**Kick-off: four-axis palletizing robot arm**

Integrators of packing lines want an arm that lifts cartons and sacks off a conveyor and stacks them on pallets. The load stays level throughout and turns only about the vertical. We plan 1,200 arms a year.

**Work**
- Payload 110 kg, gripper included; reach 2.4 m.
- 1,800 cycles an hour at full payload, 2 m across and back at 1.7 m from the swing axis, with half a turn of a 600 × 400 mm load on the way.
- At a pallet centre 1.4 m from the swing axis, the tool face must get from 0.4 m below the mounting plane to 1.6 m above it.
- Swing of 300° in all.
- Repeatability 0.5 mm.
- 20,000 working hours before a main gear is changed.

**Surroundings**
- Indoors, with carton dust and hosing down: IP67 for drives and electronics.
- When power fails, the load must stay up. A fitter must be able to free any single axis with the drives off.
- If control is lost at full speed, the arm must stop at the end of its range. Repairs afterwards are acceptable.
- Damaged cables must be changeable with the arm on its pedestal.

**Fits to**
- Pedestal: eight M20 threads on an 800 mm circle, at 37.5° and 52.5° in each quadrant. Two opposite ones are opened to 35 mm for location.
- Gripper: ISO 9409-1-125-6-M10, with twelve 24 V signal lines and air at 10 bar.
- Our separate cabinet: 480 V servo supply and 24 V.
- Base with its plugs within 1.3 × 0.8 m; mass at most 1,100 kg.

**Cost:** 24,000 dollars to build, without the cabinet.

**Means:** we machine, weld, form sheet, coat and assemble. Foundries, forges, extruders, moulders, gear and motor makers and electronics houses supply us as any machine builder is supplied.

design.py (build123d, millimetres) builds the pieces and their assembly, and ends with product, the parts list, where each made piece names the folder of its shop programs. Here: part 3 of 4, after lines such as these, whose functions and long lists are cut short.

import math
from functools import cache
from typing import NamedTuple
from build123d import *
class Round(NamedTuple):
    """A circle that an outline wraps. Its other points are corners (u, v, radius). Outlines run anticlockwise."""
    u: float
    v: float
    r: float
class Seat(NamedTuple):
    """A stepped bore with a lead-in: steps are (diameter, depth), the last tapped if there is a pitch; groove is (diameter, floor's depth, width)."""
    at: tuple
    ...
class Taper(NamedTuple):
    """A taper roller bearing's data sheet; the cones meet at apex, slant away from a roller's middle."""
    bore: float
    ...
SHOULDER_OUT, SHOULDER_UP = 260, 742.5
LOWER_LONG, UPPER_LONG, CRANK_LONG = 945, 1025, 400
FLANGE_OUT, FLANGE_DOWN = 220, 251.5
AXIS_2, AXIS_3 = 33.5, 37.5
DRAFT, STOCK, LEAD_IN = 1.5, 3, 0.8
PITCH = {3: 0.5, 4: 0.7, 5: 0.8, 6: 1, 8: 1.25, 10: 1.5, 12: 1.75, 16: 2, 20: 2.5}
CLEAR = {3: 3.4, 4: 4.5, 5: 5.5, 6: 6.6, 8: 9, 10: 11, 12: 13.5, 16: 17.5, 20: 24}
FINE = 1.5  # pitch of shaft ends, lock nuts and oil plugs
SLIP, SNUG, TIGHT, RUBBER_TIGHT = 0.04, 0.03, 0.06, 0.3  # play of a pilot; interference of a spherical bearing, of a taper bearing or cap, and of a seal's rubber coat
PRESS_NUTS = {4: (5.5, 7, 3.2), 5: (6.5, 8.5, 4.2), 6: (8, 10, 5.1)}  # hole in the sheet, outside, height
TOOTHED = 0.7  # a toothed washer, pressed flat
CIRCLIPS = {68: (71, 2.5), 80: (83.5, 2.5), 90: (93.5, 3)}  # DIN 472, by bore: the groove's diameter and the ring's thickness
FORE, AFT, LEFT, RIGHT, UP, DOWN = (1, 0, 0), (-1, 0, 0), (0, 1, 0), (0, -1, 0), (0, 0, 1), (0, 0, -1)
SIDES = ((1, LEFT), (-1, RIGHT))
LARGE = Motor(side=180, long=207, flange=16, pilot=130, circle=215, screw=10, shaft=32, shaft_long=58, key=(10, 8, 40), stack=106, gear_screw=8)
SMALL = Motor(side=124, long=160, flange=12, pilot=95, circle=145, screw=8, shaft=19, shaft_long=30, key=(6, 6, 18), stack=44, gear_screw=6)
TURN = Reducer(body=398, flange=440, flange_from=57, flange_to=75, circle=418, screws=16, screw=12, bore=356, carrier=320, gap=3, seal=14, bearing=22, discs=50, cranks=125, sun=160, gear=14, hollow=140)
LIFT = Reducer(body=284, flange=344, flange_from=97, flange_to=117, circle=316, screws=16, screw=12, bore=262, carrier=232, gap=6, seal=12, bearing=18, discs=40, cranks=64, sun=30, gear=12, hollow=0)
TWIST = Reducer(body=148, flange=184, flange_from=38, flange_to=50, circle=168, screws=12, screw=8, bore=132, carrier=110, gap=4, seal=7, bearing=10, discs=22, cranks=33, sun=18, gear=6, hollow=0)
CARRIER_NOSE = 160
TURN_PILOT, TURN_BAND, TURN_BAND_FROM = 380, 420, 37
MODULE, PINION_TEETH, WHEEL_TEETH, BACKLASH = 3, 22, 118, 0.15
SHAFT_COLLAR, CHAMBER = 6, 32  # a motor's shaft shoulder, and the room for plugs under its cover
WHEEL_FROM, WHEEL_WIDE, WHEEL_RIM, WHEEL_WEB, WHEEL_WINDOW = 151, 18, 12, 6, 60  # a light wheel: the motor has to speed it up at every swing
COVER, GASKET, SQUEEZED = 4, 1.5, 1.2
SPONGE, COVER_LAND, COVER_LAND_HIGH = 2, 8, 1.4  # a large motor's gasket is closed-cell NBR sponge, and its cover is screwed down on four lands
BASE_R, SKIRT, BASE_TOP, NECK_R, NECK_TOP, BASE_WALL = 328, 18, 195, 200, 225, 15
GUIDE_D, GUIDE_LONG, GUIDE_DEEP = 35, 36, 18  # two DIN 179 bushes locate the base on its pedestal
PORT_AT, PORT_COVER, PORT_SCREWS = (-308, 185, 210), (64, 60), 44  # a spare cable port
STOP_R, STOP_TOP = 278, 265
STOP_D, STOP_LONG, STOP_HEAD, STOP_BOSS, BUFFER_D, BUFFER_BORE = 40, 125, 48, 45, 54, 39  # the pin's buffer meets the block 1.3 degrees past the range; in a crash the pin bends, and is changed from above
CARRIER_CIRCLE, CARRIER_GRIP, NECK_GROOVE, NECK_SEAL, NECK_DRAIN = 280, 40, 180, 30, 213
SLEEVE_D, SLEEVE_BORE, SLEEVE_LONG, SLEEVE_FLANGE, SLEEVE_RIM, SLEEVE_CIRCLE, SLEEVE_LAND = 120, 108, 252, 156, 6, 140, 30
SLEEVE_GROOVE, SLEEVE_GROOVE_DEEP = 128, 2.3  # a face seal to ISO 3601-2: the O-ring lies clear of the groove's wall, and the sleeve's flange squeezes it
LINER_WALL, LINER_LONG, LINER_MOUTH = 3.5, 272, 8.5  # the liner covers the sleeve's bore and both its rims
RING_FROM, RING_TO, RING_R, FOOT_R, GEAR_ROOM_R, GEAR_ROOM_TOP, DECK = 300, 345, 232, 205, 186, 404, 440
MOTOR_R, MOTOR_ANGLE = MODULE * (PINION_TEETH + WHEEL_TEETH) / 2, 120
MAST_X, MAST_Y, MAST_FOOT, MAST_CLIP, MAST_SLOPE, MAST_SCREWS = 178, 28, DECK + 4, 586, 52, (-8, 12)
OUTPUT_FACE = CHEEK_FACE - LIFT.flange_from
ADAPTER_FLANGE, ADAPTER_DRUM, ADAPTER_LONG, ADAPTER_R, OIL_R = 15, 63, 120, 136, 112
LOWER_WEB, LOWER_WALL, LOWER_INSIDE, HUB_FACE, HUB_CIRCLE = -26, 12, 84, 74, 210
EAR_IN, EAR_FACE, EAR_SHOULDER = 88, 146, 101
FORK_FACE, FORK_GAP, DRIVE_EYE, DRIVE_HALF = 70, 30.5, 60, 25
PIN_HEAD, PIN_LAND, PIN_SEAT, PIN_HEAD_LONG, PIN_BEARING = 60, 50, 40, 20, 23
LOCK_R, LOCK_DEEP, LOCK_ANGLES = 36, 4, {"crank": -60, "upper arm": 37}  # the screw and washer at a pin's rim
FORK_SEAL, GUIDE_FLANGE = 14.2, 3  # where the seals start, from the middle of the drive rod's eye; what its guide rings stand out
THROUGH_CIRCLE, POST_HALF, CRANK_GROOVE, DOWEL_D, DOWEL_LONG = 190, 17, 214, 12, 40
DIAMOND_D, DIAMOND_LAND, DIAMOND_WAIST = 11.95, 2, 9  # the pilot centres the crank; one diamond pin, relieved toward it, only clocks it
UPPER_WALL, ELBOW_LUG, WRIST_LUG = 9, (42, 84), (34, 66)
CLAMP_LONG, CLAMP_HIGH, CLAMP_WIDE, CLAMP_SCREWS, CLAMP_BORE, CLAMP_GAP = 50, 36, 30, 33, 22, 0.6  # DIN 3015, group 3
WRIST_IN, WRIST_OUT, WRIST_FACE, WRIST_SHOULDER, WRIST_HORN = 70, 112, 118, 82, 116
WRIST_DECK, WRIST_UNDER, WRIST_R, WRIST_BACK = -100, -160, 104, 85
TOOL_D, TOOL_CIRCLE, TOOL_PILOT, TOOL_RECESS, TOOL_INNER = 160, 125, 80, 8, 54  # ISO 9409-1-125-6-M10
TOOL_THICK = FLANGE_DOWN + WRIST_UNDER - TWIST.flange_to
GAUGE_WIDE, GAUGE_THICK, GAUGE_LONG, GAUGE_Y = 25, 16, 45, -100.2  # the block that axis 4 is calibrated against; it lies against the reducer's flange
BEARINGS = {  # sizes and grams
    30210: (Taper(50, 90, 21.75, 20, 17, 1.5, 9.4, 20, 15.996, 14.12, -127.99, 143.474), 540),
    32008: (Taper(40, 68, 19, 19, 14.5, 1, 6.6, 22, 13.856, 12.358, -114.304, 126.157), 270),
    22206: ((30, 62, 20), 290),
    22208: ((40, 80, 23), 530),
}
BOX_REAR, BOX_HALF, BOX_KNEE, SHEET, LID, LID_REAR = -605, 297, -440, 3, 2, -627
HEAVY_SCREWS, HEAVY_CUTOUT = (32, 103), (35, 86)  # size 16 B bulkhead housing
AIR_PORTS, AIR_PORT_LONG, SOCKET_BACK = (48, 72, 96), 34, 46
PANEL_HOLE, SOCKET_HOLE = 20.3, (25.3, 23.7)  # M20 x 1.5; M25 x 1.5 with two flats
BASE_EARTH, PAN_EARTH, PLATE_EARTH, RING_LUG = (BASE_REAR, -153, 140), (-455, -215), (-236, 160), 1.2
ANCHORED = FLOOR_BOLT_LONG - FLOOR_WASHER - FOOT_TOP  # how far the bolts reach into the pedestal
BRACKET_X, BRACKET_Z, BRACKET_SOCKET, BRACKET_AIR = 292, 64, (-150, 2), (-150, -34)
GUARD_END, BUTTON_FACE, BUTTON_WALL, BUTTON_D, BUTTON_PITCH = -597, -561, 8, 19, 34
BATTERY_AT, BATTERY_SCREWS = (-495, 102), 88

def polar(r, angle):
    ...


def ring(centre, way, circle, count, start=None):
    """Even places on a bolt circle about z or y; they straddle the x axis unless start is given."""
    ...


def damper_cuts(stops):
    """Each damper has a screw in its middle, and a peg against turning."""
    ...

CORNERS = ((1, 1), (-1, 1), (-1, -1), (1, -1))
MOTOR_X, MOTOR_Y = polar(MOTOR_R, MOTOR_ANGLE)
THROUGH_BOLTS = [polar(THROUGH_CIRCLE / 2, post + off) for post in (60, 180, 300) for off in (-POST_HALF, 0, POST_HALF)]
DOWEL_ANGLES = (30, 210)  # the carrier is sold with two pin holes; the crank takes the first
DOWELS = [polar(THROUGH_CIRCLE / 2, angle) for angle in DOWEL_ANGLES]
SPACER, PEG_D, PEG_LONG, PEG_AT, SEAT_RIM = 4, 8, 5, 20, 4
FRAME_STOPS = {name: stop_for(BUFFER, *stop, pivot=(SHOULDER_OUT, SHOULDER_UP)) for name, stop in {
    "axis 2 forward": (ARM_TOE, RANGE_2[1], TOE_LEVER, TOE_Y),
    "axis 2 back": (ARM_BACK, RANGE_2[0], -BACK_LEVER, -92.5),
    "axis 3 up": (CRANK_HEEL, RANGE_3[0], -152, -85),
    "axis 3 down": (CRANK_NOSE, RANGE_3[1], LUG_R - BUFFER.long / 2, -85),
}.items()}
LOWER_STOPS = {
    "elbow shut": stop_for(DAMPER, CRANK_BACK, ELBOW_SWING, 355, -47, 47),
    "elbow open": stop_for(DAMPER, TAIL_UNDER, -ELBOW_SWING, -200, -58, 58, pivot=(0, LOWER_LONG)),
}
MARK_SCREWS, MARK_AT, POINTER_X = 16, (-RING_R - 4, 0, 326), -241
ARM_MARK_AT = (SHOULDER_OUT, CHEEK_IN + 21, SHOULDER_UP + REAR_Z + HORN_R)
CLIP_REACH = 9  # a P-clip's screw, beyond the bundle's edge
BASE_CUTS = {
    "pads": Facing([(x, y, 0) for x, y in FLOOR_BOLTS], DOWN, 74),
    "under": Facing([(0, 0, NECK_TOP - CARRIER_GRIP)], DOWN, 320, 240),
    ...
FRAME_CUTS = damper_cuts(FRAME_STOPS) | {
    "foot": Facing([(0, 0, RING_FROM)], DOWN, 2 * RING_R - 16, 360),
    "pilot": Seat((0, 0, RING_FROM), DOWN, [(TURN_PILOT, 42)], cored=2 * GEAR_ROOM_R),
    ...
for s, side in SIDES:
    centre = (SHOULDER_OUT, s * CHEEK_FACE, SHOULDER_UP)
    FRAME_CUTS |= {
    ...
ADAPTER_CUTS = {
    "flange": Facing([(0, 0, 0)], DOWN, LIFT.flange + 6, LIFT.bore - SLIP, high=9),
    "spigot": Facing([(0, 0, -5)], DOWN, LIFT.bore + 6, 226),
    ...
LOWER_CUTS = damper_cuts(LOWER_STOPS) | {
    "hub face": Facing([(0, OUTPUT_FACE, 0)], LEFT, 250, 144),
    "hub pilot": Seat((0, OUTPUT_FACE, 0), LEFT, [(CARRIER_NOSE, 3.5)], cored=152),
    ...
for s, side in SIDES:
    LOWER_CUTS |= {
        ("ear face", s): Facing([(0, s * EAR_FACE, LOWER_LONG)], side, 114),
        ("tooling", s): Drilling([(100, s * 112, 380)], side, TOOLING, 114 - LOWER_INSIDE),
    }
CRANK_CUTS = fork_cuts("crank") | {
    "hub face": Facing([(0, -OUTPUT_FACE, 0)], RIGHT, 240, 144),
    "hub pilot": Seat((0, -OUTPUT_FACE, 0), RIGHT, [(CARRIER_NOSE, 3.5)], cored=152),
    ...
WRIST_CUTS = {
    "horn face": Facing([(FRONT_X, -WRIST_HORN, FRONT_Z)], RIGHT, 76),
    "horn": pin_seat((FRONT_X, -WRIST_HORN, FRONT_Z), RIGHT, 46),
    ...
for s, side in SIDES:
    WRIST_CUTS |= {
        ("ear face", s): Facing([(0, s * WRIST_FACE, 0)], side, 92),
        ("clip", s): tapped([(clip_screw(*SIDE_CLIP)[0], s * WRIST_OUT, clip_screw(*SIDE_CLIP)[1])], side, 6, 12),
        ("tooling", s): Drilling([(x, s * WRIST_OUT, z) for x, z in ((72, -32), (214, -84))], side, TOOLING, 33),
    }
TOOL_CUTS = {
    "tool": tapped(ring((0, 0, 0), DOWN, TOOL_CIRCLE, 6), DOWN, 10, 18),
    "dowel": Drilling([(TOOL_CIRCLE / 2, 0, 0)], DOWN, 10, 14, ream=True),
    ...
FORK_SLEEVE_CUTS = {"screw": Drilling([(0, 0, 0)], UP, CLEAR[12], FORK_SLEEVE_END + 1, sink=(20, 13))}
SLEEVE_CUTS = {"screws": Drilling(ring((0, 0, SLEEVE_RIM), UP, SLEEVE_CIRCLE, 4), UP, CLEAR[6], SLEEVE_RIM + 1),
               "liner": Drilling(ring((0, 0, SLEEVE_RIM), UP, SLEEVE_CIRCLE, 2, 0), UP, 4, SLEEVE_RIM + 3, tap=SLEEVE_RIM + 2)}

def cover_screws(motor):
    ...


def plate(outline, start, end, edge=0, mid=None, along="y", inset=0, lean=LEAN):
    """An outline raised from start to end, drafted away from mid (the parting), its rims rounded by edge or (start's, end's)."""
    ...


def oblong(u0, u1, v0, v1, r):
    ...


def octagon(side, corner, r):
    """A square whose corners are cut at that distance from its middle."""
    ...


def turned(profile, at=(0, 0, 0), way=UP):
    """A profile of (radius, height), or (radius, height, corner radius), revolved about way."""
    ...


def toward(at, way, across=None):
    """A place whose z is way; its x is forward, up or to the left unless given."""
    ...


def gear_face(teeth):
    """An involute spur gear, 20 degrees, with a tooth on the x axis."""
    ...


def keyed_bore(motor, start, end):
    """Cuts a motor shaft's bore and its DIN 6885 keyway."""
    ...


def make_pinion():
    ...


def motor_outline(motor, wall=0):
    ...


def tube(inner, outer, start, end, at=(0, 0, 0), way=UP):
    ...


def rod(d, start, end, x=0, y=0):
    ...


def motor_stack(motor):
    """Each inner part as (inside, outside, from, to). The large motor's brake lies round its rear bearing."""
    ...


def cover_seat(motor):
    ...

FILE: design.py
def motor_sockets(motor):
    """The mouths of the power, brake and resolver sockets under the end cover; they face the gland."""
    return [(x, motor.side / 2 - 34, motor.long - CHAMBER / 2) for x in (0, -19, 19)]


def make_motor_housing(motor):
    floor = motor.long - CHAMBER
    with BuildPart() as housing:
        add([plate(octagon(motor.side, motor.circle / 2 + motor.screw, 6), 0, motor.flange, along="z", lean=0), plate(motor_outline(motor), motor.flange, motor.long, along="z", lean=0), rod(motor.pilot - SLIP, -4, 0)])
        add([tube(inner, d, start - 4, end) if name == "brake" else rod(d, start, end) for name, (inner, d, start, end) in motor_stack(motor).items()] + [rod(motor.shaft + 9, -4, floor - 3), plate(motor_outline(motor, 8), floor, motor.long, along="z", lean=0), tube(motor.pilot + 8, motor.pilot + 16, 0, 2.3)]
            + [rod(CLEAR[motor.screw], 0, motor.flange, x, y) for x, y, _ in ring((0, 0, 0), UP, motor.circle, 4)] + [rod(5, motor.long - 12, motor.long, *at) for at in cover_screws(motor)]
            + [tube(0, 25, -10, 1, (0, -motor.side / 2, floor + CHAMBER / 2), RIGHT)], mode=Mode.SUBTRACT)
        add([plate(motor_outline(motor, -1), z, z + 1, along="z", lean=0) - plate(motor_outline(motor, 0.5), z, z + 1, along="z", lean=0) for z in (motor.flange + 14, floor - 4)], mode=Mode.SUBTRACT)  # seams of the end shields
        add([Rot(0, 0, angle) * plate([Round(motor.circle / 2 - 1.5, 0, motor.screw + 4)], motor.flange + 16, floor - 12, (0, 4), along="z", lean=0) for angle in (45, 135, 225, 315)], mode=Mode.SUBTRACT)  # flutes over the screws
        edge = motor_outline(motor)[0][1] + 7
        add([Rot(0, 0, quarter) * rod(10, floor - 8, motor.long - 3, motor.side / 2 + 1, edge) for quarter in (0, 90, 180, 270)], mode=Mode.SUBTRACT)  # scallops of the end shield's screws
        with PolarLocations(motor.side / 2, 4), Locations((0, edge + 4), (0, edge + 20)):  # pry notches in the flange
            Box(6, 4, 20, mode=Mode.SUBTRACT)
        with Locations(*[(x, y, floor) for x, y, _ in motor_sockets(motor)]):
            Box(20, 14, 24, align=(Align.CENTER, Align.MIN, Align.MIN))
        if motor is LARGE:
            add([tube(5, COVER_LAND, motor.long, cover_seat(motor), (*at, 0)) for at in cover_screws(motor)])
    return housing.part


def key_place(motor):
    return Pos(motor.shaft / 2 - 1, 0, -(motor.shaft_long + SHAFT_COLLAR) / 2)


def make_key(motor):
    wide, high, long = motor.key
    with BuildPart() as key:
        with BuildSketch(Plane.YZ):
            SlotOverall(long, wide, rotation=90)
        extrude(amount=high / 2, both=True)
    return key.part


def make_motor_rotor(motor):
    magnets, _, start, end = motor_stack(motor)["stator"]
    with BuildPart() as rotor:
        add([rod(motor.shaft, -motor.shaft_long, 0), rod(motor.shaft + 7.94, -SHAFT_COLLAR, motor.long - CHAMBER - 5), rod(magnets - 2, start + 6, end - 6), rod(motor.shaft + 8.8, 14.05, end + 3.95)])
        add([key_place(motor) * make_key(motor), rod(motor.gear_screw, -motor.shaft_long, 16 - motor.shaft_long)], mode=Mode.SUBTRACT)
    return rotor.part


def make_motor_stator(motor):
    inner, outer, start, end = motor_stack(motor)["stator"]
    with BuildPart() as stator:
        with BuildSketch(Plane.XY.offset(start)):
            Circle(outer / 2)
            Circle(inner / 2, mode=Mode.SUBTRACT)
            with PolarLocations(inner / 2, 12):
                Rectangle((outer - inner) * 0.7, 3, mode=Mode.SUBTRACT)
        extrude(amount=end - start)
    return stator.part


# Bought: cycloidal reducers. z = 0 is the output face, and the motor lies toward +z
def reducer_levels(gear):
    """Where the first main bearing, the discs and the second bearing start, and where the carrier ends."""
    first = gear.gap + gear.seal + 2
    return first, first + gear.bearing, first + gear.bearing + gear.discs, first + 2 * gear.bearing + gear.discs + 2


def case_o_ring(gear):
    return {TURN: (388, 3), LIFT: (290, 3), TWIST: (151, 2)}[gear]


def make_reducer_case(gear):
    _, low, high, top = reducer_levels(gear)
    groove, cord = case_o_ring(gear)
    bolts = ring((0, 0, 0), UP, gear.circle, gear.screws)
    with BuildPart() as case:
        add([rod(gear.body - SLIP, gear.gap, gear.flange_to if gear is TURN else top + 1), rod(gear.flange, gear.flange_from, gear.flange_to)])
        if gear is TURN:
            add([rod(TURN_PILOT - 3 * SLIP, gear.flange_to, top), rod(TURN_BAND, TURN_BAND_FROM, gear.flange_from)])
            add([rod(22, gear.gap + 16, gear.flange_from, x, y) for x, y, _ in bolts], mode=Mode.SUBTRACT)
        grooves = [(gear.flange_to - 0.77 * cord, gear.flange_to)] + [(gear.flange_from, gear.flange_from + 0.77 * cord)] * (gear is LIFT)
        add([rod(gear.bore, 0, low), rod(gear.bore, high, 130), rod(gear.bore - 6, low, high), *(tube(groove, groove + 2.7 * cord, *span) for span in grooves)]
            + [rod(CLEAR[gear.screw], gear.flange_from, gear.flange_to, x, y) for x, y, _ in bolts], mode=Mode.SUBTRACT)
        add([rod(5, low + 1, high - 1, x, y) for x, y, _ in ring((0, 0, 0), UP, gear.bore - 6, 40)])  # ring of pins
    return case.part


def carrier_post(gear, start, end, grown=0):
    """The three posts that join the carrier's halves through the discs, and the three crankshafts."""
    r = gear.carrier * 0.05
    post = plate([Round(*polar(gear.carrier * 0.41, s * POST_HALF), r + grown) for s in (-1, 0, 1)], start, end, along="z", lean=0)
    return [Rot(0, 0, angle) * post for angle in (60, 180, 300)] + [rod(2.6 * r + 2 * grown, start, end, *polar(gear.cranks, angle)) for angle in (0, 120, 240)]


def carrier_threads(gear):
    """Circle, count, thread and depth of the holes in the output face."""
    return {TURN: (CARRIER_CIRCLE, 16, 16, 34), LIFT: (HUB_CIRCLE, 24, 12, 24), TWIST: (TOOL_INNER, 6, 10, 17)}[gear]

def make_reducer_carrier(gear, through=False):
    _, low, high, top = reducer_levels(gear)
    circle, count, d, depth = carrier_threads(gear)
    spur = 2 * gear.cranks - gear.sun - 1  # the first stage's teeth aren't drawn
    with BuildPart() as carrier:
        add([rod(gear.carrier - SLIP, 0, low), rod(gear.carrier - SLIP, high, top), *carrier_post(gear, low, high)] + [rod(CARRIER_NOSE - SLIP, -3, 0)] * (gear is not TWIST)
            + [rod(size, *span, *polar(gear.cranks, angle)) for angle in (0, 120, 240) for size, span in ((14, (top, top + 2)), (spur, (top + 2, top + 2 + gear.gear)))]
            + [rod(gear.carrier + 6, low - gear.bearing - 1.5, low - gear.bearing - 0.03), rod(gear.carrier + 6, top - 1.97, top)])
        holes = [rod(CLEAR[16], 0, top, x, y) for x, y in THROUGH_BOLTS] + [rod(DOWEL_D + 0.03, 0, DOWEL_LONG / 2 + 2, x, y) for x, y in DOWELS] if through else [rod(d, 0, depth, x, y) for x, y, _ in ring((0, 0, 0), UP, circle, count)]
        middle = {TURN: [rod(gear.hollow, -3, top)] if gear.hollow else [], LIFT: [], TWIST: [rod(10, 0, low), tube(20, 25.4, 0, 1.54)]}[gear]
        add(holes + middle, mode=Mode.SUBTRACT)
    return carrier.part


def make_cycloid_disc(gear):
    r, thick = gear.bore / 2 - 7, gear.discs / 2 - 0.55  # lobes drawn clear of the pins
    with BuildPart() as disc:
        with BuildSketch():
            Circle(r)
            with PolarLocations(r + 1.5, 39):
                Circle(4, mode=Mode.SUBTRACT)
            Circle((gear.hollow or gear.sun) / 2 + 2, mode=Mode.SUBTRACT)
        extrude(amount=thick)
        add(carrier_post(gear, 0, thick, 0.05), mode=Mode.SUBTRACT)
    return disc.part


def make_centre_gear():
    top, rim = reducer_levels(TURN)[3], MODULE * WHEEL_TEETH - 2 * WHEEL_RIM
    with BuildPart() as wheel:
        extrude(Pos(0, 0, WHEEL_FROM) * gear_face(WHEEL_TEETH), WHEEL_WIDE, dir=UP)
        add([rod(TURN.sun, top + 0.05, top + TURN.gear + 4), rod(TURN.hollow - 0.08, top - 24.05, WHEEL_FROM), rod(TURN.hollow + 3, top - 26, top - 24.05)])
        add([rod(SLEEVE_D + 6, 0, 200), tube(0, rim, WHEEL_FROM + WHEEL_WEB, 200)], mode=Mode.SUBTRACT)
        with Locations((0, 0, WHEEL_FROM + WHEEL_WEB)), PolarLocations((TURN.sun + rim) / 4, 10):
            Hole(WHEEL_WINDOW / 2, WHEEL_WEB)
    return wheel.part


def gear_seat(motor):
    """Where the screw that holds a gear on the motor's shaft bears."""
    return -motor.shaft_long - (14 if motor is LARGE else 7)


def make_input_gear(motor, gear, reach):
    tip = reducer_levels(gear)[3] + 1 - reach
    with BuildPart() as pinion:
        add([rod(1.5 * motor.shaft + 2, -motor.shaft_long - 6, -SHAFT_COLLAR), rod(gear.sun, tip, -motor.shaft_long)])
        keyed_bore(motor, -motor.shaft_long - 1, -SHAFT_COLLAR)
        add([rod(CLEAR[motor.gear_screw], tip, 0), rod(1.75 * motor.gear_screw, tip, gear_seat(motor))], mode=Mode.SUBTRACT)
    return pinion.part


# Bought: standard parts, along z from 0
def make_screw(d, long):
    head, key = {3: (5.5, 2.5), 4: (7, 3), 5: (8.5, 4), 6: (10, 5), 8: (13, 6), 10: (16, 8), 12: (18, 10), 16: (24, 14)}[d]
    with BuildPart() as screw:
        add(turned([(0, -long), (d / 2 - 0.5, -long), (d / 2, 0.5 - long), (d / 2, 0), (head / 2, 0), (head / 2, 0.9 * d), (head / 2 - 0.1 * d, d), (0, d)]))
        add(hexagon(key, 0.45 * d, d), mode=Mode.SUBTRACT)
    return screw.part


def make_toothed_washer(d):
    with BuildPart() as washer:
        add(tube(d + 0.4, 1.85 * d, 0, TOOTHED))
        with PolarLocations(0.925 * d, 8):
            Box(0.3 * d, 0.25 * d, 4 * TOOTHED, mode=Mode.SUBTRACT)
    return washer.part


def make_bonding_screw(d, long):
    return joined([Pos(0, 0, TOOTHED) * make_screw(d, long), make_toothed_washer(d), rod(d + 1, 0, TOOTHED)])


def hexagon(flats, start, end):
    with BuildPart() as prism:
        with BuildSketch(Plane.XY.offset(start)):
            RegularPolygon(flats / 2, 6, major_radius=False)
        extrude(amount=end - start)
    return prism.part


def joined(bodies, hollows=()):
    with BuildPart() as unit:
        add(bodies)
        if hollows:
            add(hollows, mode=Mode.SUBTRACT)
    return unit.part


def make_taper_ring(size, inner):
    """The cup of a taper roller bearing, or its cone with rollers and cage; the cup's back lies on z = 0."""
    tan = lambda angle: math.tan(math.radians(angle))
    if not inner:
        small, large = (0.04 + (z - size.apex) * tan(size.angle) for z in (0, size.cup))
        return turned([(small, 0), (size.outside / 2, 0, size.corner), (size.outside / 2, size.cup), (large, size.cup)])
    front, low, high = (size.wide - share * size.cone for share in (1, 0.87, 0.19))
    small, large = (0.05 + (z - size.apex) * tan(2 * size.lean - size.angle) for z in (low, high))
    cage, flare, lip, rib = (size.bore + size.outside) / 4 + 0.2 * size.roller, 0.41 * size.cone * tan(size.lean), 0.12 * size.roller, 0.35 * size.roller
    with BuildPart() as cone:
        with Locations((0, 0, (low + high) / 2)):
            Cone(cage - flare, cage + flare, 0.82 * size.cone)
            Cone(cage - flare - lip, cage + flare - lip, 0.82 * size.cone, mode=Mode.SUBTRACT)
        with PolarLocations(0, size.rollers), Locations(Pos(0, 0, size.apex) * Rot(0, size.lean, 0) * Pos(0, 0, size.slant)):
            Cone(*((size.slant + s * 0.34 * size.cone) * tan(size.angle - size.lean) for s in (-1, 1)), 0.68 * size.cone)
        add(turned([(size.bore / 2, front), (small + lip, front), (small + lip, low), (small, low), (large, high), (large + rib, high), (large + rib, size.wide), (size.bore / 2, size.wide, size.corner)]))
    return cone.part


def make_spherical_ring(size, inner):
    """Either half of a spherical roller bearing, its two rows of rollers as one barrel."""
    bore, outside, wide = size
    edge, crown = outside * 0.43, outside * 0.455
    if not inner:
        return turned([(edge, 0), (outside / 2, 0, 1), (outside / 2, wide, 1), (edge, wide), (crown, wide / 2)])
    rise = (crown - edge) * 3 / wide - 0.04
    return turned([(bore / 2, 0, 1), (bore * 0.63, 0), (bore * 0.63, 1.5), (edge + rise, 1.5), (crown - 0.04, wide / 2), (edge + rise, wide - 1.5), (bore * 0.63, wide - 1.5), (bore * 0.63, wide), (bore / 2, wide, 1)])


def make_lip_seal(shaft, outside, wide):
    r, rim, lip = shaft / 2, outside / 2, shaft / 2 - round(0.1 * math.sqrt(shaft), 1)  # the lip is drawn free
    return turned([(r + 1, 0), (rim, 0), (rim, wide), (rim - 1.5, wide), (rim - 1.5, 1.8), (r + 2.6, 1.8), (r + 2.6, 0.8 * wide), (lip, 0.7 * wide), (lip, 0.55 * wide), (r + 0.5, 0.4 * wide)])


def make_end_cover(outside, wide):
    return turned([(outside / 2 - 2, 0), (outside / 2, 0), (outside / 2, wide, 1), (0, wide), (0, wide - 2), (outside / 2 - 2, wide - 2)])


def make_lock_nut(thread, outside, wide):
    with BuildPart() as nut:
        add(turned([(thread / 2, 0), (outside / 2 - 4, 0), (outside / 2, 2.3), (outside / 2, wide), (thread / 2, wide)]))
        with PolarLocations(outside / 2, 4):
            Box(5, 6, 2 * wide, mode=Mode.SUBTRACT)
    return nut.part


def make_dowel(d, long, bore=0):
    return turned([(bore / 2, 0), (d / 2 - 0.5, 0), (d / 2, 2), (d / 2, long - 2), (d / 2 - 0.5, long), (bore / 2, long)])


def make_diamond_pin():
    """Its round shank lies under z = 0, and the two lands of its head look along y."""
    half, shank, r = DOWEL_LONG / 2, (DOWEL_D + 0.02) / 2, DIAMOND_D / 2
    land = (DIAMOND_LAND / 2, math.sqrt(r ** 2 - (DIAMOND_LAND / 2) ** 2))
    with BuildPart() as pin:
        add(turned([(0, -half), (shank - 0.5, -half), (shank, 2 - half), (shank, 0), (r, 0), (r, half - 3), (r - LEAD_IN, half), (0, half)]))
        with BuildSketch(), PolarLocations(0, 2):
            Polygon((land[0], -land[1]), (land[0], -DOWEL_D), (DOWEL_D, 0), (land[0], DOWEL_D), land, (DIAMOND_WAIST / 2, 0), align=None)
        extrude(amount=half, mode=Mode.SUBTRACT)
    return pin.part


def make_press_nut(d):
    """The knurled shank goes 0.9 into the sheet."""
    hole, outside, high = PRESS_NUTS[d]
    return joined([rod(hole + 0.08, -0.9, 0), rod(outside, 0, high)], [rod(d, -1, high)])


def make_circlip(bore):
    groove, thick = CIRCLIPS[bore]
    with BuildPart() as clip:
        add(tube(round(0.9 * bore), groove - 0.1, 0, thick))
        Box(50, 16, 6, align=(Align.MIN, Align.CENTER, Align.CENTER), mode=Mode.SUBTRACT)
    return clip.part


def make_o_ring(bore, cord):
    with BuildPart() as seal:
        Torus((bore + cord) / 2, cord / 2)
    return seal.part


def make_p_clip(bundle):
    """The screw stands at the origin, and the bundle runs along y."""
    centre = (-bundle / 2 - CLIP_REACH, 0, bundle / 2 + 2.8)
    return joined([tube(0, bundle + 5.4, -7.5, 7.5, centre, LEFT), plate(oblong(centre[0] - 2, 7.5, -7, 7, 2), 0, 2, along="z", lean=0)], [tube(0, bundle, -9, 9, centre, LEFT), rod(6.4, 0, 2)])


def make_clamp_half(cap):
    """The bundle runs along x. The screws come from below, through the foot into the cap's inserts."""
    start, end = ((CLAMP_HIGH + CLAMP_GAP) / 2, CLAMP_HIGH) if cap else (0, (CLAMP_HIGH - CLAMP_GAP) / 2)
    block = plate(oblong(-CLAMP_WIDE / 2, CLAMP_WIDE / 2, -CLAMP_LONG / 2, CLAMP_LONG / 2, 4), start, end, along="z", lean=0)
    return joined([block], [tube(0, CLAMP_BORE, -20, 20, (0, 0, CLAMP_HIGH / 2), FORE), *(rod(6 if cap else CLEAR[6], start, end, 0, s * CLAMP_SCREWS / 2) for s in (1, -1))])


def make_gland(bundle):
    return joined([rod(25, -8, 12), hexagon(29, 0, 6.5), hexagon(29, 10, 21), turned([(0, 21), (14, 21), (14, 27, 5), (0, 27)])], [rod(20, -8, 12), rod(bundle, 0, 27)])


def coding(s, d):
    """A pair of coding pins, on one diagonal of the insert or the other."""
    return [rod(d, 41, 53, t * 38, s * t * 13) for t in (1, -1)]


def make_heavy_socket(code):
    """z points out of the box, x up."""
    flange = plate(oblong(-57, 57, -22.5, 22.5, 4), 0, 4, along="z", lean=0)
    body = plate(oblong(-46.5, 46.5, -21.5, 21.5, 6), 4, 29, along="z", lean=0)
    insert = plate(oblong(-42, 42, -17, 17, 3), -12, 41, along="z", lean=0)
    levers = [plate([Round(t * 24, 17, 8), Round(t * 36, 44, 5)], s * 23.5, s * 25.5, lean=0) for s, t in CORNERS]
    return joined([flange, body, insert, *levers, *coding(code, 4), *(tube(0, 9, -27, 27, (x, 0, 17), LEFT) for x in (-24, 24))], [rod(CLEAR[4], 0, 4, t * HEAVY_SCREWS[1] / 2, s * HEAVY_SCREWS[0] / 2) for s, t in CORNERS])


def make_heavy_plug(code):
    hood = plate([(-46.5, 29, 1), (46.5, 29, 1), (46.5, 62, 4), (-6, 128, 4), (-46.5, 128, 4)], -23, 23, lean=0)
    slope = Pos(20.25, 0, 95) * Rot(0, 51.5, 0)
    lid = [slope * body for body in (plate(oblong(-46, 46, -28, 28, 7), -1, 7, (0, 2), along="z"), *(rod(8, 7, 11, s * 38, t * 20) for s, t in CORNERS))]
    return joined([hood, *lid, Pos(-28, 0) * hexagon(32, 128, 138), rod(30, 138, 152, -28)], [plate(oblong(-42, 42, -17, 17, 3), 29, 41, along="z", lean=0), *coding(code, 4.4)])


def make_round_socket():
    """It is crimped to its cable, which its back shell grips, and comes through the panel from behind."""
    flats = [Pos(0, s * (SOCKET_HOLE[1] / 2 + 1.85)) * plate(oblong(-13, 13, -2, 2, 0.1), -SHEET, 6, along="z", lean=0) for s in (1, -1)]
    return joined([hexagon(20, -SOCKET_BACK, -34), rod(29, -34, -SHEET), rod(25, -SHEET, 5.5), rod(23, 5.5, 20)], flats)


def make_button():
    tabs = [plate(oblong(-1.4, 1.4, s * 4.75 - 0.25, s * 4.75 + 0.25, 0.1), -37, -30, along="z", lean=0) for s in (1, -1)]
    return joined([turned([(0, -30), (8.5, -30), (8.5, -16), (BUTTON_D / 2, -16), (BUTTON_D / 2, 0), (11, 0), (11, 1.2), (10.2, 2), (7.5, 2), (7.5, 0), (7.2, 0), (7.2, 2.3), (0, 2.3)]), *tabs])


def make_nut(d, flats, high):
    return joined([hexagon(flats, 0, high)], [rod(d, 0, high)])


def make_round_plug():
    return joined([turned([(0, 6), (14, 6), (14, 28), (12, 28), (12, 52), (8, 66), (0, 66)])], [rod(23, 6, 20)])


def make_air_bulkhead():
    return joined([rod(20, -22, 0), hexagon(26, 0, 8), rod(22, 8, 24)], [rod(5.5, -22, 0), rod(9, -12, 24)])


def make_dust_cap(d):
    return joined([turned([(0, 0), (14, 0), (14, 15, 2), (0, 15)])], [rod(d, 0, 12)])


def make_air_manifold():
    outlets = [tube(0, 16, 0, AIR_PORT_LONG, (0, 0, z), AFT) for z in AIR_PORTS]
    return joined([hexagon(27, 12, 34), rod(24, 34, 108), hexagon(22, 108, 116), *outlets], [rod(22, 12, 24), rod(9, 24, 102), *(tube(0, 5.5, 0, AIR_PORT_LONG, (0, 0, z), AFT) for z in AIR_PORTS)])


def make_battery():
    return joined([plate(oblong(-36, 36, -19, 19, 8), 0, 36, (0, 4), along="z", lean=0), plate(oblong(-51, 51, -8, 8, 4), 0, 2, along="z", lean=0)], [rod(CLEAR[4], 0, 2, s * BATTERY_SCREWS / 2) for s in (1, -1)])


BASE = Pos(0, 0, ANCHORED) * Rot(0, 0, 90)  # the mounting plane, from which all heights count
SHOULDER = BASE * Pos(SHOULDER_OUT, 0, SHOULDER_UP)
LOWER, CRANK = SHOULDER * Rot(0, AXIS_2, 0), SHOULDER * Rot(0, AXIS_3, 0)
ELBOW = LOWER * Pos(0, 0, LOWER_LONG) * Rot(0, -AXIS_2, 0)
UPPER = ELBOW * Rot(0, AXIS_3, 0)
TIP = UPPER * Pos(UPPER_LONG, 0, 0)
WRIST = TIP * Rot(0, -AXIS_3, 0)
TOOL = WRIST * Pos(FLANGE_OUT, 0, -FLANGE_DOWN)
CRANK_PIN, TAIL_PIN = CRANK * Pos(-CRANK_LONG, 0, 0), UPPER * Pos(-CRANK_LONG, 0, 0)
MOTOR_FACE = OUTPUT_FACE + LIFT.flange_to + ADAPTER_LONG
MAST_SEAT = BASE * toward((MAST_X, MAST_Y - SHEET / 2, MAST_CLIP), RIGHT) * Rot(0, 0, MAST_SLOPE + 90)  # the loom passes in front of the screw, clear of the crank when that runs into its buffer
MOTORS = {
    1: (LARGE, "frame", BASE * Pos(MOTOR_X, MOTOR_Y, DECK) * Rot(0, 0, MOTOR_ANGLE)),
    2: (LARGE, "frame", SHOULDER * toward((0, MOTOR_FACE, 0), LEFT, AFT)),
    3: (LARGE, "frame", SHOULDER * toward((0, -MOTOR_FACE, 0), RIGHT)),
    4: (SMALL, "wrist", WRIST * Pos(FLANGE_OUT, 0, WRIST_DECK) * Rot(0, 0, 180)),
}
EARTH_POINTS = {"base": BASE * toward(BASE_EARTH, AFT), "floor": BASE * Pos(*PAN_EARTH, SKIRT), "plate": BASE * toward((BOX_REAR + SHEET + TOOTHED, *PLATE_EARTH), FORE)}
WHITE, DARK = "#efede0 paint", "#3a3c40 paint"

pieces, shapes, places, bodies, joins = {}, {}, {}, {"base": []}, []
benches = [[]]  # the order of assembly, and above it the groups that are being built aside


def spot(place, x=0, y=0, z=0):
    return [round(v, 3) for v in (place * Pos(x, y, z)).position]


def heading(place, way=UP):
    return [round(v, 6) for v in ((place * Pos(way)).position - place.position).normalized()]


def made(name, make, material, finish, **facts):
    pieces[name], shapes[name] = {"folder": name.lower().replace(" ", "_"), "material": material, "finish": finish, **facts}, make()


def bought(name, sold_as, make, **facts):
    if name not in pieces:
        pieces[name], shapes[name] = {"bought": sold_as, **facts}, make()
    return name


def thread(d, start, end, pitch=None, male=False):
    return {"male": male, "d": d, "pitch": pitch or PITCH[d], "from": list(start), "to": list(end)}


def seat_threads(cuts):
    """The fine threads that shafts and pins are screwed into."""
    seats = [cut for cut in cuts.values() if isinstance(cut, Seat) and cut.pitch]
    return [thread(cut.steps[-1][0], *(Vector(cut.at) - Vector(cut.way) * depth for depth in (cut.steps[0][1], cut.steps[-1][1] - 4 * cut.pitch)), cut.pitch) for cut in seats]


def copy_of(piece, body, place):
    places.setdefault(piece, []).append(place)
    bodies.setdefault(body, []).append(name := f"{piece}-{len(places[piece])}")
    return name


def put(names, place, way=UP, travel=60, path=None):
    """A step of the order: the copies come from way, or along path, as seen from place, or from the place that the path starts with."""
    if path and isinstance(path[0], Location):
        place, *path = path
    move = {"path": [[round(v * Vector(leg).length, 3) for v in heading(place, leg)] for leg in path]} if path else {"from": heading(place, way), "travel": travel}
    benches[-1].append({"put": names, **(move if benches[-1] else {})})


def fit(piece, body, where, way=UP, travel=60, pressed=None, path=None):
    """Places one copy, or several that come from one way, as the next step."""
    where = where if isinstance(where, list) else [where]
    names = [copy_of(piece, body, place) for place in where]
    put(names, where[0], way, travel, path)
    joins.extend([name, pressed, "press"] for name in names if pressed)
    return names[0]


def bring(group, place, way=UP, travel=200, path=None):
    """Ends the group on the bench and fits it."""
    steps = benches.pop()
    benches[-1].append({"group": group, "steps": steps})
    put([f"@{group}"], place, way, travel, path)


def screws(d, long, body, where, finish=WHITE, path=None):
    # Class 12.9 from M8 up. Screws, shafts, pins, bearing nuts and taper plugs go in with thread locker, which no join names
    name = bought(f"{'Screw' if finish == WHITE else 'Plated screw'} M{d}x{long}", f"ISO4762 M{d}x{long}", lambda: make_screw(d, long), finish=finish)
    return fit(name, body, where, travel=long + 4, path=path)


def bonding_screws(d, long, where):
    """Their washers bite through paint, and so earth what they hold."""
    name = bought(f"Bonding screw M{d}x{long}", f"socket cap screw M{d} x {long} with captive toothed washer, DIN 6900-4", lambda: make_bonding_screw(d, long), material="bolt steel 23MnB4", finish="zinc steel",
                  threads=[thread(d, (0, 0, 0), (0, 0, TOOTHED - long), male=True)])
    return fit(name, "base", where, travel=long + 4)


def over(place, cut, grip=0):
    """The places of screws in those holes, their heads grip above the mouths."""
    return [place * toward(at, cut.way) * Pos(0, 0, grip) for at in cut.at]


def o_ring(bore, cord, body, place, way=UP):
    name = bought(f"O ring {bore}x{cord}", f"O-ring {bore} x {cord}, NBR 70", lambda: make_o_ring(bore, cord), material="rubber NBR", finish="black rubber")
    fit(name, body, place, way, 40)


def lip_seal(size, body, place, housing, way=UP):
    text = "x".join(map(str, size))
    name = bought(f"Lip seal {text}", f"rotary shaft seal {text}, type A, NBR", lambda: make_lip_seal(size[0], size[1] + RUBBER_TIGHT, size[2]), material="rubber NBR", finish="black rubber", grams=round(size[1] * size[2] / 18))
    fit(name, body, place, way, 70, housing)


def bearing_rings(number, outer_body, inner_body, place, housing, shaft):
    """Both rings of a roller bearing, pressed into the housing and onto the shaft."""
    (size, grams), rings = BEARINGS[number], []
    kind, make, clearance = ("taper", make_taper_ring, "") if isinstance(size, Taper) else ("spherical", make_spherical_ring, " C4")  # the two fits take 0.04 of its 0.055 to 0.08
    for half, body, seat, share in (("outer", outer_body, housing, 0.33), ("inner", inner_body, shaft, 0.67)):
        name = bought(f"Bearing {number} {half} ring", f"{kind} roller bearing {number}{clearance}, {' x '.join(map(str, size[:3]))}", lambda: make(size, half == "inner"), material="bearing steel 100Cr6", finish="ground steel", grams=round(grams * share))
        rings.append(copy_of(name, body, place))
        joins.append([rings[-1], seat, "press"])
    return rings


def bearing(number, outer_body, inner_body, place, housing, shaft, way=UP):
    put(bearing_rings(number, outer_body, inner_body, place, housing, shaft), place, way, 70)


def circlip(bore, body, place):
    """Its upper face lies at place."""
    thick = CIRCLIPS[bore][1]
    fit(bought(f"Circlip {bore}", f"bore circlip DIN 472 {bore} x {thick}", lambda: make_circlip(bore), material="spring steel", finish="blackened steel", flexible=True), body, place * Pos(0, 0, -thick))


def lock_nut(number, body, place):
    size = {6: (30, 45, 7), 8: (40, 58, 9), 10: (50, 70, 11)}[number]
    fit(bought(f"Lock nut KM{number}", f"bearing nut DIN 981 KM{number}, M{size[0]} x 1.5", lambda: make_lock_nut(*size), material="steel C45", finish="blackened steel", threads=[thread(size[0], (0, 0, size[2]), (0, 0, 0), FINE)]), body, place)


def end_cover(d, body, place, housing):
    fit(bought(f"End cover {d}", f"sealing cover VK {d} x 8, rubber-coated steel", lambda: make_end_cover(d + RUBBER_TIGHT, 8), material="rubber NBR", finish=WHITE, grams=d // 2), body, place * Pos(0, 0, -8), pressed=housing)


def oil_plug(body, place, drain=False):
    # The gears have no breather, so their oil is metered and leaves air: 5.4 litres in axis 1, 3.1 each in axes 2 and 3, 0.4 in axis 4
    fit(bought("Sealing ring", "copper sealing ring DIN 7603 A 16 x 20 x 1.5", lambda: tube(16.2, 20, 0, 1.5), material="copper", finish="copper"), body, place)
    facts = {"material": "mild steel S235", "threads": [thread(16, (0, 0, 0), (0, 0, -12), FINE, True)]}
    if drain:
        name = bought("Drain valve", "oil drain valve M16 x 1.5 with dust cap", lambda: joined([rod(16, -12, 0), rod(21, 0, 3), hexagon(19, 3, 22), turned([(0, 22), (16, 22, 2), (16, 60, 6), (0, 60)])]), finish="black plastic", grams=90, **facts)
    else:
        name = bought("Oil plug", "screw plug DIN908 M16x1.5, steel, hexagon socket 8", lambda: joined([rod(16, -12, 0), rod(21, 0, 3)], [hexagon(8, -4.5, 3)]), finish=WHITE, **facts)
    fit(name, body, place * Pos(0, 0, 1.5))


def taper_plug(body, place):
    fit(bought("Taper plug", "taper screw plug DIN906 M12x1.5, steel, hexagon socket 6", lambda: joined([rod(12, -10, 0)], [hexagon(6, -5, 0)]), material="mild steel S235", finish=WHITE,
               threads=[thread(12, (0, 0, 0), (0, 0, -10), FINE, True)]), body, place, travel=14)


def press_nuts(d, body, sheet, mouths):
    """Behind the holes whose mouths lie at those places."""
    _, outside, high = PRESS_NUTS[d]
    name = bought(f"Press nut M{d}", f"knurled press-in nut M{d}, {outside} x {high}, hardened", lambda: make_press_nut(d), material="steel C45", finish="zinc steel", threads=[thread(d, (0, 0, -0.9), (0, 0, high))])
    fit(name, body, [mouth * toward((0, 0, -SHEET), DOWN) for mouth in mouths], travel=8, pressed=sheet)


def large_washer(body, where):
    fit(bought("Washer M6", "large washer ISO 7093 M6, 18 x 1.6", lambda: tube(6.4, 18, 0, 1.6), material="mild steel S235", finish="zinc steel"), body, where)


def keepers(body, mouths):
    """Large washers, each screwed down on a spacer."""
    seats = [mouth * Pos(0, 0, SPACER) for mouth in mouths]
    fit(bought("Spacer", f"steel spacer 6.4 x 10 x {SPACER}", lambda: tube(6.4, 10, -SPACER, 0), material="mild steel S235", finish="zinc steel"), body, seats, travel=50)
    large_washer(body, seats)
    screws(6, 16, body, [seat * Pos(0, 0, 1.6) for seat in seats])


def dampers(body, place, stops):
    for name in stops:
        seats = over(place, damper_cuts(stops)["damper", name])
        fit(stops[name].pad.piece, body, seats, travel=30)
        keepers(body, seats)


def p_clip(bundle, body, place, path=None):
    """Fits a clip by its screw's place, and gives the hold that it makes."""
    piece = bought(f"P clip {bundle}", f"P-clip {bundle} mm, band 15 wide, rubber-lined steel, long leg, M6", lambda: make_p_clip(bundle), material="mild steel S235", finish="zinc steel", grams=bundle)
    name = fit(piece, body, place, travel=20, path=path)
    screws(6, 12, body, place * Pos(0, 0, 2), "zinc steel", path)
    return {"by": name, "at": spot(place, -bundle / 2 - CLIP_REACH, 0, bundle / 2 + 2.8), "along": heading(place, LEFT)}


def cable_clamp(body, place, wall, path, screws_path=None):
    """It is snapped onto the loom on the bench, drawn in with it, and pulled tight by two screws from outside."""
    sold_as, facts = "hinged cable clamp to DIN 3015 group 3, bore 22, snap-on, with M6 inserts in its cap", {"material": "PA6", "finish": "black plastic"}
    threads = [thread(6, (0, s * CLAMP_SCREWS / 2, (CLAMP_HIGH + CLAMP_GAP) / 2), (0, s * CLAMP_SCREWS / 2, CLAMP_HIGH)) for s in (1, -1)]
    halves = [bought("Cable clamp", sold_as, lambda: make_clamp_half(False), **facts), bought("Cable clamp cap", sold_as, lambda: make_clamp_half(True), threads=threads, **facts)]
    put(names := [copy_of(half, body, place) for half in halves], place, path=path)
    screws(6, round(wall + CLAMP_HIGH - 3), body, [place * toward((0, s * CLAMP_SCREWS / 2, -wall), DOWN) for s in (1, -1)], "zinc steel", screws_path)
    return {"by": names[0], "at": spot(place, 0, 0, CLAMP_HIGH / 2), "along": heading(place, FORE)}


def cable_gland(bundle, body, place, path=None):
    """It closes round the cables once their plugs have passed its hole."""
    piece = bought(f"Cable gland {bundle}", f"split brass EMC cable gland M25 x 1.5, IP68, with screen springs and an insert for several cables, {bundle} mm in all", lambda: make_gland(bundle), material="brass", finish=WHITE, grams=73,
                   threads=[thread(25, (0, 0, 0), (0, 0, -8), FINE, True)])
    return {"by": fit(piece, body, place, travel=14, path=path), "at": spot(place, 0, 0, 20), "along": heading(place, DOWN)}


def panel_part(piece, body, place, path=None):
    """A fitting in a panel's hole, with its nut behind."""
    name = fit(piece, body, place)
    nut = bought("Panel nut", "hex lock nut M20x1.5, 24 across flats, 3 high", lambda: joined([hexagon(24, 0, 3)], [rod(20, 0, 3)]), material="brass", finish="nickel-plated", threads=[thread(20, (0, 0, 0), (0, 0, 3), FINE)])
    fit(nut, body, place * Pos(0, 0, -SHEET - 3), DOWN, 25, path=path)
    return name


REDUCERS = {
    TURN: ("Base reducer", "hollow cycloidal reducer size 550, 31:1, 5390 N m rated, 13475 peak, with centre gear", (25200, 27800, 2600, 6500, 6300)),
    LIFT: ("Shoulder reducer", "cycloidal reducer size 550, 201:1, 5390 N m rated, 13475 peak, with input gear", (14000, 22000, 1500, 4200, 900)),
    TWIST: ("Wrist reducer", "cycloidal reducer size 40, 57:1, 412 N m rated, 1029 peak, with input gear", (2500, 2900, 300, 650, 110)),
}


def reducer(gear, case_body, case_place, carrier_body, carrier_place, way, through=False):
    name, sold_as, grams = REDUCERS[gear]
    first, low, high, _ = reducer_levels(gear)
    circle, count, d, depth = carrier_threads(gear)
    holes = [] if through else [thread(d, at, (*at[:2], depth)) for at in ring((0, 0, 0), UP, circle, count)]
    steel = {"material": "bearing steel 100Cr6", "finish": "ground steel"}
    case = bought(f"{name} case", sold_as, lambda: make_reducer_case(gear), material="alloy steel 42CrMo4", finish=WHITE, grams=grams[0])
    carrier = bought(f"{name} {'bolted ' * through}carrier", sold_as, lambda: make_reducer_carrier(gear, through), grams=grams[1], threads=holes, **steel)
    main = bought(f"{name} main bearing", sold_as, lambda: tube(gear.carrier + 0.04, gear.bore, 0, gear.bearing), grams=grams[2], **steel)
    disc = bought(f"{name} disc", sold_as, lambda: make_cycloid_disc(gear), grams=grams[3], **steel)
    seal = bought(f"{name} seal", sold_as, lambda: make_lip_seal(gear.carrier - SLIP, gear.bore, gear.seal), material="rubber NBR", finish="black rubber")
    names = [copy_of(case, case_body, case_place), copy_of(carrier, carrier_body, carrier_place), copy_of(seal, case_body, case_place * Pos(0, 0, gear.gap))]
    names += [copy_of(main, case_body, case_place * Pos(0, 0, z)) for z in (first, high)]
    names += [copy_of(disc, carrier_body, carrier_place * Pos(0, 0, low + 0.05 + k * (gear.discs / 2 + 0.45))) for k in (0, 1)]
    put(names, case_place, way, 190)
    return names


def servo(axis):
    """Builds a motor with its gear on the bench, and screws it to its seat."""
    motor, body, place = MOTORS[axis]
    name, sold_as, grams = (("Main motor", "AC servo motor 480 V 10.5 kW, 36 N m at 2800 rpm, 39 N m at rest, 94 N m peak, 4500 rpm at most, with 24 V 45 N m brake, resolver, PTC winding sensor and shaft oil seal", (4700, 6500, 10400, 2400)) if motor is LARGE else
                            ("Wrist motor", "AC servo motor 480 V 1.5 kW, 5.6 N m, 17 N m peak, 4500 rpm at most, with 24 V 8 N m brake, resolver, PTC winding sensor and shaft oil seal", (2300, 1100, 1800, 750)))
    stack, turning = motor_stack(motor), f"rotor {axis}"
    entry = (0, -motor.side / 2, motor.long - CHAMBER / 2)
    holes = [thread(5, (*at, cover_seat(motor) if motor is LARGE else motor.long), (*at, motor.long - 12)) for at in cover_screws(motor)] + [thread(25, entry, (0, entry[1] + 8, entry[2]), FINE)]
    o_ring(motor.pilot + 9, 3, body, place * Pos(0, 0, 1.15))
    benches.append([])
    ball = bought(f"{name} bearing", sold_as, lambda: tube(*stack["front"][:2], 0, 12), material="bearing steel 100Cr6", finish="ground steel")
    journal, outside, mouth, seat = stack["seal"]
    seal = bought(f"{name} seal", sold_as, lambda: make_lip_seal(journal, outside, seat - mouth), material="rubber FKM", finish="black rubber")
    put([copy_of(bought(f"{name} housing", sold_as, lambda: make_motor_housing(motor), material="aluminium 6063-T6", finish=WHITE, grams=grams[0], threads=holes), body, place),
         copy_of(bought(f"{name} rotor", sold_as, lambda: make_motor_rotor(motor), material="steel C45", finish="ground steel", grams=grams[1], threads=[thread(motor.gear_screw, (0, 0, -motor.shaft_long), (0, 0, 16 - motor.shaft_long))]), turning, place),
         copy_of(bought(f"{name} stator", sold_as, lambda: make_motor_stator(motor), material="electrical steel M270-35A", finish="copper", grams=grams[2]), body, place),
         copy_of(bought(f"{name} brake", sold_as, lambda: tube(*stack["brake"]), material="steel C45", finish="blackened steel", grams=grams[3]), body, place),
         copy_of(bought(f"{name} resolver", sold_as, lambda: tube(*stack["resolver"]), material="electrical steel M270-35A", finish="copper"), body, place),
         *(copy_of(ball, body, place * Pos(0, 0, stack[end][2])) for end in ("front", "rear")), copy_of(seal, body, place * toward((0, 0, seat), DOWN))], place)
    size = "x".join(map(str, motor.key))
    fit(bought(f"Key {size}", f"parallel key DIN 6885 A {size}", lambda: make_key(motor), material="steel C45", finish="ground steel"), turning, place * key_place(motor), FORE, 20)
    if axis == 1:
        fit(bought("Pinion", f"spur gear, module {MODULE}, {PINION_TEETH} teeth, case-hardened and ground to ISO 1328 grade 5, paired with the base reducer's centre gear", make_pinion,
                   material="case-hardening steel 16MnCr5", finish="ground steel"), turning, place, DOWN)  # it runs at 14 m/s
        fit(bought("Shaft end washer", "shaft end washer 9 x 40 x 4", lambda: tube(9, 40, 0, 4), material="steel C45", finish="blackened steel"), turning, place * Pos(0, 0, gear_seat(motor)), DOWN)
    else:
        gear, reach = (LIFT, MOTOR_FACE - OUTPUT_FACE) if motor is LARGE else (TWIST, WRIST_DECK - WRIST_UNDER + TWIST.flange_to)
        fit(bought(f"{REDUCERS[gear][0]} input gear", REDUCERS[gear][1], lambda: make_input_gear(motor, gear, reach), material="case-hardening steel 16MnCr5", finish="ground steel", grams=REDUCERS[gear][2][4]), turning, place, DOWN)
    screws(motor.gear_screw, 25 if motor is LARGE else 16, turning, place * toward((0, 0, gear_seat(motor)), DOWN), "zinc steel")
    benches[-1][-1]["travel"] = 100
    bring(f"motor {axis}", place)
    screws(motor.screw, 35 if motor is LARGE else 25, body, [place * Pos(at) for at in ring((0, 0, motor.flange), UP, motor.circle, 4)])

def close_motor(axis):
    motor, body, place = MOTORS[axis]
    name = "Motor" if motor is LARGE else "Wrist motor"
    fit(f"{name} gasket", body, place * Pos(0, 0, motor.long))
    fit(f"{name} cover", body, place * Pos(0, 0, cover_seat(motor)))
    screws(5, 12, body, [place * Pos(*at, cover_seat(motor) + COVER) for at in cover_screws(motor)])


def build_turntable():
    neck = BASE * Pos(0, 0, NECK_TOP)
    fit("Base", "base", BASE)
    bush = bought("Guide sleeve", f"hardened bush DIN 179 A, {CLEAR[20]} x {GUIDE_D} x {GUIDE_LONG}", lambda: make_dowel(GUIDE_D + 0.03, GUIDE_LONG, CLEAR[20]), material="steel C45", finish="ground steel")
    fit(bush, "base", [BASE * Pos(*cut.at[:2], GUIDE_DEEP - GUIDE_LONG) for key, cut in BASE_CUTS.items() if key[0] == "guide"], DOWN, 30, "Base-1")
    fit("Port cover", "base", BASE * Pos(PORT_AT))
    screws(4, 10, "base", over(BASE, BASE_CUTS["port screws"], LID), "zinc steel")
    lip_seal((SLEEVE_D, 150, 12), "base", neck * Pos(0, 0, -NECK_SEAL), "Base-1")
    o_ring(NECK_GROOVE + 1, 3, "base", neck * Pos(0, 0, -1.15))
    taper_plug("base", over(BASE, BASE_CUTS["drain"], -0.5)[0])
    benches.append([])
    fit("Frame", "frame", BASE)
    o_ring(case_o_ring(TURN)[0] + 1, 3, "frame", BASE * Pos(0, 0, RING_FROM - 1.15), DOWN)
    unit = reducer(TURN, "frame", neck, "base", neck, DOWN)
    wheel = bought("Base reducer centre gear", REDUCERS[TURN][1], make_centre_gear, material="case-hardening steel 16MnCr5", finish="ground steel", grams=REDUCERS[TURN][2][4])
    unit.append(copy_of(wheel, "centre gear", neck * Rot(0, 0, MOTOR_ANGLE + 180 / WHEEL_TEETH)))
    screws(12, 40, "frame", over(BASE, FRAME_CUTS["case"], TURN.flange_to - TURN.flange_from))
    pin = fit("Stop pin", "frame", BASE * Pos(STOP_R, 0, DECK), travel=230)
    keepers("frame", over(BASE, FRAME_CUTS["stop lock"]))
    fit("Stop buffer", "frame", BASE * Pos(STOP_R, 0, RING_TO - STOP_LONG + 2), DOWN, 130, pin)
    bring("turntable", BASE)
    screws(16, 70, "base", [BASE * toward((x, y, z - CARRIER_GRIP), DOWN) for x, y, z in BASE_CUTS["carrier"].at], "zinc steel")
    o_ring(SLEEVE_D - 1, 3, "frame", BASE * Pos(0, 0, DECK - SLEEVE_GROOVE_DEEP / 2))
    fit("Cable sleeve", "frame", BASE * Pos(0, 0, DECK), travel=260)
    screws(6, 16, "frame", over(BASE, FRAME_CUTS["sleeve"], SLEEVE_RIM))
    fit("Cable liner", "frame", BASE * Pos(0, 0, DECK + SLEEVE_RIM), travel=280)
    screws(4, 8, "frame", over(BASE * Pos(0, 0, DECK), SLEEVE_CUTS["liner"], LINER_WALL), "zinc steel")
    oil_plug("frame", over(BASE, FRAME_CUTS["oil"])[0])
    benches.append([])
    fit("Cable bracket", "frame", BASE * toward((MAST_X, 0, MAST_FOOT), FORE, LEFT))
    press_nuts(6, "frame", "Cable bracket-1", [MAST_SEAT])
    bring("cable bracket", BASE, travel=520)
    screws(6, 12, "frame", over(BASE, FRAME_CUTS["mast"], SHEET), "zinc steel")
    dampers("frame", BASE, {name: stop for name, stop in FRAME_STOPS.items() if name != "axis 3 up"})
    fit("Zero mark", "frame", BASE * toward(MARK_AT, AFT))
    screws(4, 10, "frame", over(BASE, FRAME_CUTS["mark"], LID), "zinc steel")
    fit("Zero mark", "frame", BASE * toward(ARM_MARK_AT, UP, LEFT))
    screws(4, 10, "frame", over(BASE, FRAME_CUTS["arm mark"], LID), "zinc steel")
    screws(12, 16, "frame", over(BASE, FRAME_CUTS["gauge"]))
    fit("Zero pointer", "base", BASE * toward((POINTER_X, 0, STOP_TOP), RIGHT), AFT)
    screws(4, 10, "base", over(BASE, BASE_CUTS["mark"], LID), "zinc steel")
    servo(1)


def build_shoulder():
    benches.append([])
    fit("Lower arm", "lower arm", LOWER)
    dampers("lower arm", LOWER, LOWER_STOPS)
    bring("lower arm", LOWER, travel=450)
    for (s, side), axis, body, link in zip(SIDES, (2, 3), ("lower arm", "crank"), (LOWER, CRANK)):
        output = toward((0, s * OUTPUT_FACE, 0), side, AFT if s > 0 else FORE)
        case, adapter = SHOULDER * output, SHOULDER * output * Pos(0, 0, LIFT.flange_to)
        if s < 0:
            crank = copy_of("Crank", body, CRANK)  # it slides in low, over the bare seat of its lower buffer, and is then swung up
            put([crank], SHOULDER * Rot(0, -15, 0), AFT, 450)
            benches[-1][-1]["turn"] = {"at": spot(SHOULDER), "axis": heading(BASE, LEFT), "angle": -AXIS_3 - 12}
            dowel = bought("Dowel pin", f"hardened diamond dowel pin {DOWEL_D} m6 x {DOWEL_LONG}, steel, head {DIAMOND_D} with lands of {DIAMOND_LAND}", make_diamond_pin, material="bearing steel 100Cr6", finish="ground steel")
            fit(dowel, body, over(CRANK, CRANK_CUTS["dowel"])[0] * Rot(0, 0, DOWEL_ANGLES[0]), pressed=crank)
            o_ring(CRANK_GROOVE + 1, 3, body, link * output * Pos(0, 0, -1.15))
        o_ring(case_o_ring(LIFT)[0] + 1, 3, "frame", case * Pos(0, 0, LIFT.flange_from + 1.15))
        reducer(LIFT, "frame", case, body, link * output, UP, through=s < 0)
        if s > 0:  # driven through the right cheek's empty bore
            screws(12, 40, body, over(LOWER, LOWER_CUTS["hub"], -LOWER_CUTS["hub"].sink[1]))
        else:  # the heads bear on the hardened carrier: 125 kN each, which hold 16,000 N m by friction
            screws(16, 130, body, [link * output * Pos(*at, reducer_levels(LIFT)[3]) for at in THROUGH_BOLTS], "zinc steel")
        o_ring(case_o_ring(LIFT)[0] + 1, 3, "frame", adapter * Pos(0, 0, -1.15))
        fit("Motor adapter", "frame", adapter)
        screws(12, 55, "frame", over(adapter, ADAPTER_CUTS["bolts"]))
        for port, drain in zip(over(adapter, ADAPTER_CUTS["oil"]), (False, True)):
            oil_plug("frame", port, drain)
        servo(axis)
    dampers("frame", BASE, {"axis 3 up": FRAME_STOPS["axis 3 up"]})


def build_upper_arm():
    fit("Upper arm", "upper arm", UPPER, travel=200)
    for (s, side), piece in zip(SIDES, ("Elbow shaft", "Triangle shaft")):
        ear = ELBOW * toward((0, s * EAR_SHOULDER, 0), side)
        shaft = fit(piece, "upper arm", UPPER * toward((0, s * ELBOW_LUG[1], 0), side), travel=120)
        lip_seal((60, 90, 8), "lower arm", ear * Pos(0, 0, -11.5), "Lower arm-1")
        circlip(90, "lower arm", ear)
        bearing(30210, "lower arm", "upper arm", ear, "Lower arm-1", shaft)
        lock_nut(10, "upper arm", ear * Pos(0, 0, 21.75))
    end_cover(90, "lower arm", ELBOW * toward((0, EAR_FACE, 0), LEFT), "Lower arm-1")
    lip_seal((45, 90, 10), "lower arm", ELBOW * toward((0, -EAR_FACE, 0), LEFT), "Lower arm-1", DOWN)


def build_drive_rod():
    place, ends = CRANK_PIN * Rot(0, AXIS_2 - AXIS_3, 0), (("crank", CRANK_PIN), ("upper arm", TAIL_PIN))
    benches.append([])
    fit("Drive rod", "drive rod", place)
    for k, (body, pivot) in enumerate(ends):
        eye = pivot * toward((0, 0, 0), RIGHT)
        bearing(22208, "drive rod", body, eye * Pos(0, 0, -PIN_BEARING / 2), "Drive rod-1", f"Fork pin-{k + 1}")
        circlip(80, "drive rod", eye * Pos(0, 0, PIN_BEARING / 2 + CIRCLIPS[80][1] + 0.05))
        for s, side in SIDES:
            lip_seal((PIN_LAND, 80, 8), "drive rod", pivot * toward((0, s * (FORK_SEAL + 8), 0), (0, -s, 0)), "Drive rod-1", DOWN)
            fit("Guide ring", "drive rod", pivot * toward((0, s * DRIVE_HALF, 0), side), pressed="Drive rod-1")
    bring("drive rod", place, AFT)
    for body, pivot in ends:
        face = pivot * toward((0, -FORK_FACE, 0), RIGHT) * Rot(0, 0, LOCK_ANGLES[body])
        fit("Fork sleeve", body, pivot * toward((0, FORK_FACE, 0), LEFT), travel=70)  # it backs the inner ring while the pin is pressed in
        fit("Fork pin", body, face, travel=140)
        large_washer(body, face * Pos(LOCK_R, 0, -LOCK_DEEP))
        screws(6, 12, body, face * Pos(LOCK_R, 0, 1.6 - LOCK_DEEP))
        screws(12, 40, body, pivot * toward((0, FORK_FACE - FORK_SLEEVE_CUTS["screw"].sink[1], 0), LEFT))


def build_wrist():
    output = TOOL * Pos(0, 0, TOOL_THICK)
    benches.append([])
    fit("Wrist housing", "wrist", WRIST)
    o_ring(case_o_ring(TWIST)[0] + 1, 2, "wrist", output * Pos(0, 0, TWIST.flange_to - 0.77), DOWN)
    reducer(TWIST, "wrist", output, "flange", output, DOWN)
    screws(8, 25, "wrist", over(WRIST, WRIST_CUTS["case"], TWIST.flange_to - TWIST.flange_from))
    fit("Calibration block", "wrist", over(WRIST, WRIST_CUTS["gauge"]))
    screws(6, 55, "wrist", over(WRIST, WRIST_CUTS["gauge"], GAUGE_LONG))
    o_ring(21, 2, "flange", output * Pos(0, 0, 0.77), DOWN)
    fit("Tool flange", "flange", TOOL, DOWN)
    screws(10, 35, "flange", over(TOOL, TOOL_CUTS["carrier"], -TOOL_CUTS["carrier"].sink[1]), "zinc steel")
    oil_plug("flange", over(TOOL, TOOL_CUTS["drain"], -TOOL_CUTS["drain"].sink[1])[0])
    taper_plug("wrist", over(WRIST, WRIST_CUTS["filler"])[0])
    servo(4)
    fit("User bracket", "wrist", WRIST * Pos(0, 0, BRACKET_Z), RIGHT)
    screws(6, 12, "wrist", over(WRIST, WRIST_CUTS["bracket"], SHEET), "zinc steel")
    panel_part("Air bulkhead", "wrist", on_bracket(BRACKET_AIR))
    bring("wrist", TIP, FORE)
    for s, side in SIDES:
        ear = WRIST * toward((0, s * WRIST_SHOULDER, 0), side)
        shaft = fit("Wrist shaft", "upper arm", TIP * toward((0, s * WRIST_LUG[1], 0), side), travel=100)
        lip_seal((45, 68, 8), "wrist", ear * Pos(0, 0, -11), "Wrist housing-1")
        circlip(68, "wrist", ear)
        bearing(32008, "wrist", "upper arm", ear, "Wrist housing-1", shaft)
        lock_nut(8, "upper arm", ear * Pos(0, 0, 19))
        end_cover(68, "wrist", WRIST * toward((0, s * WRIST_FACE, 0), side), "Wrist housing-1")
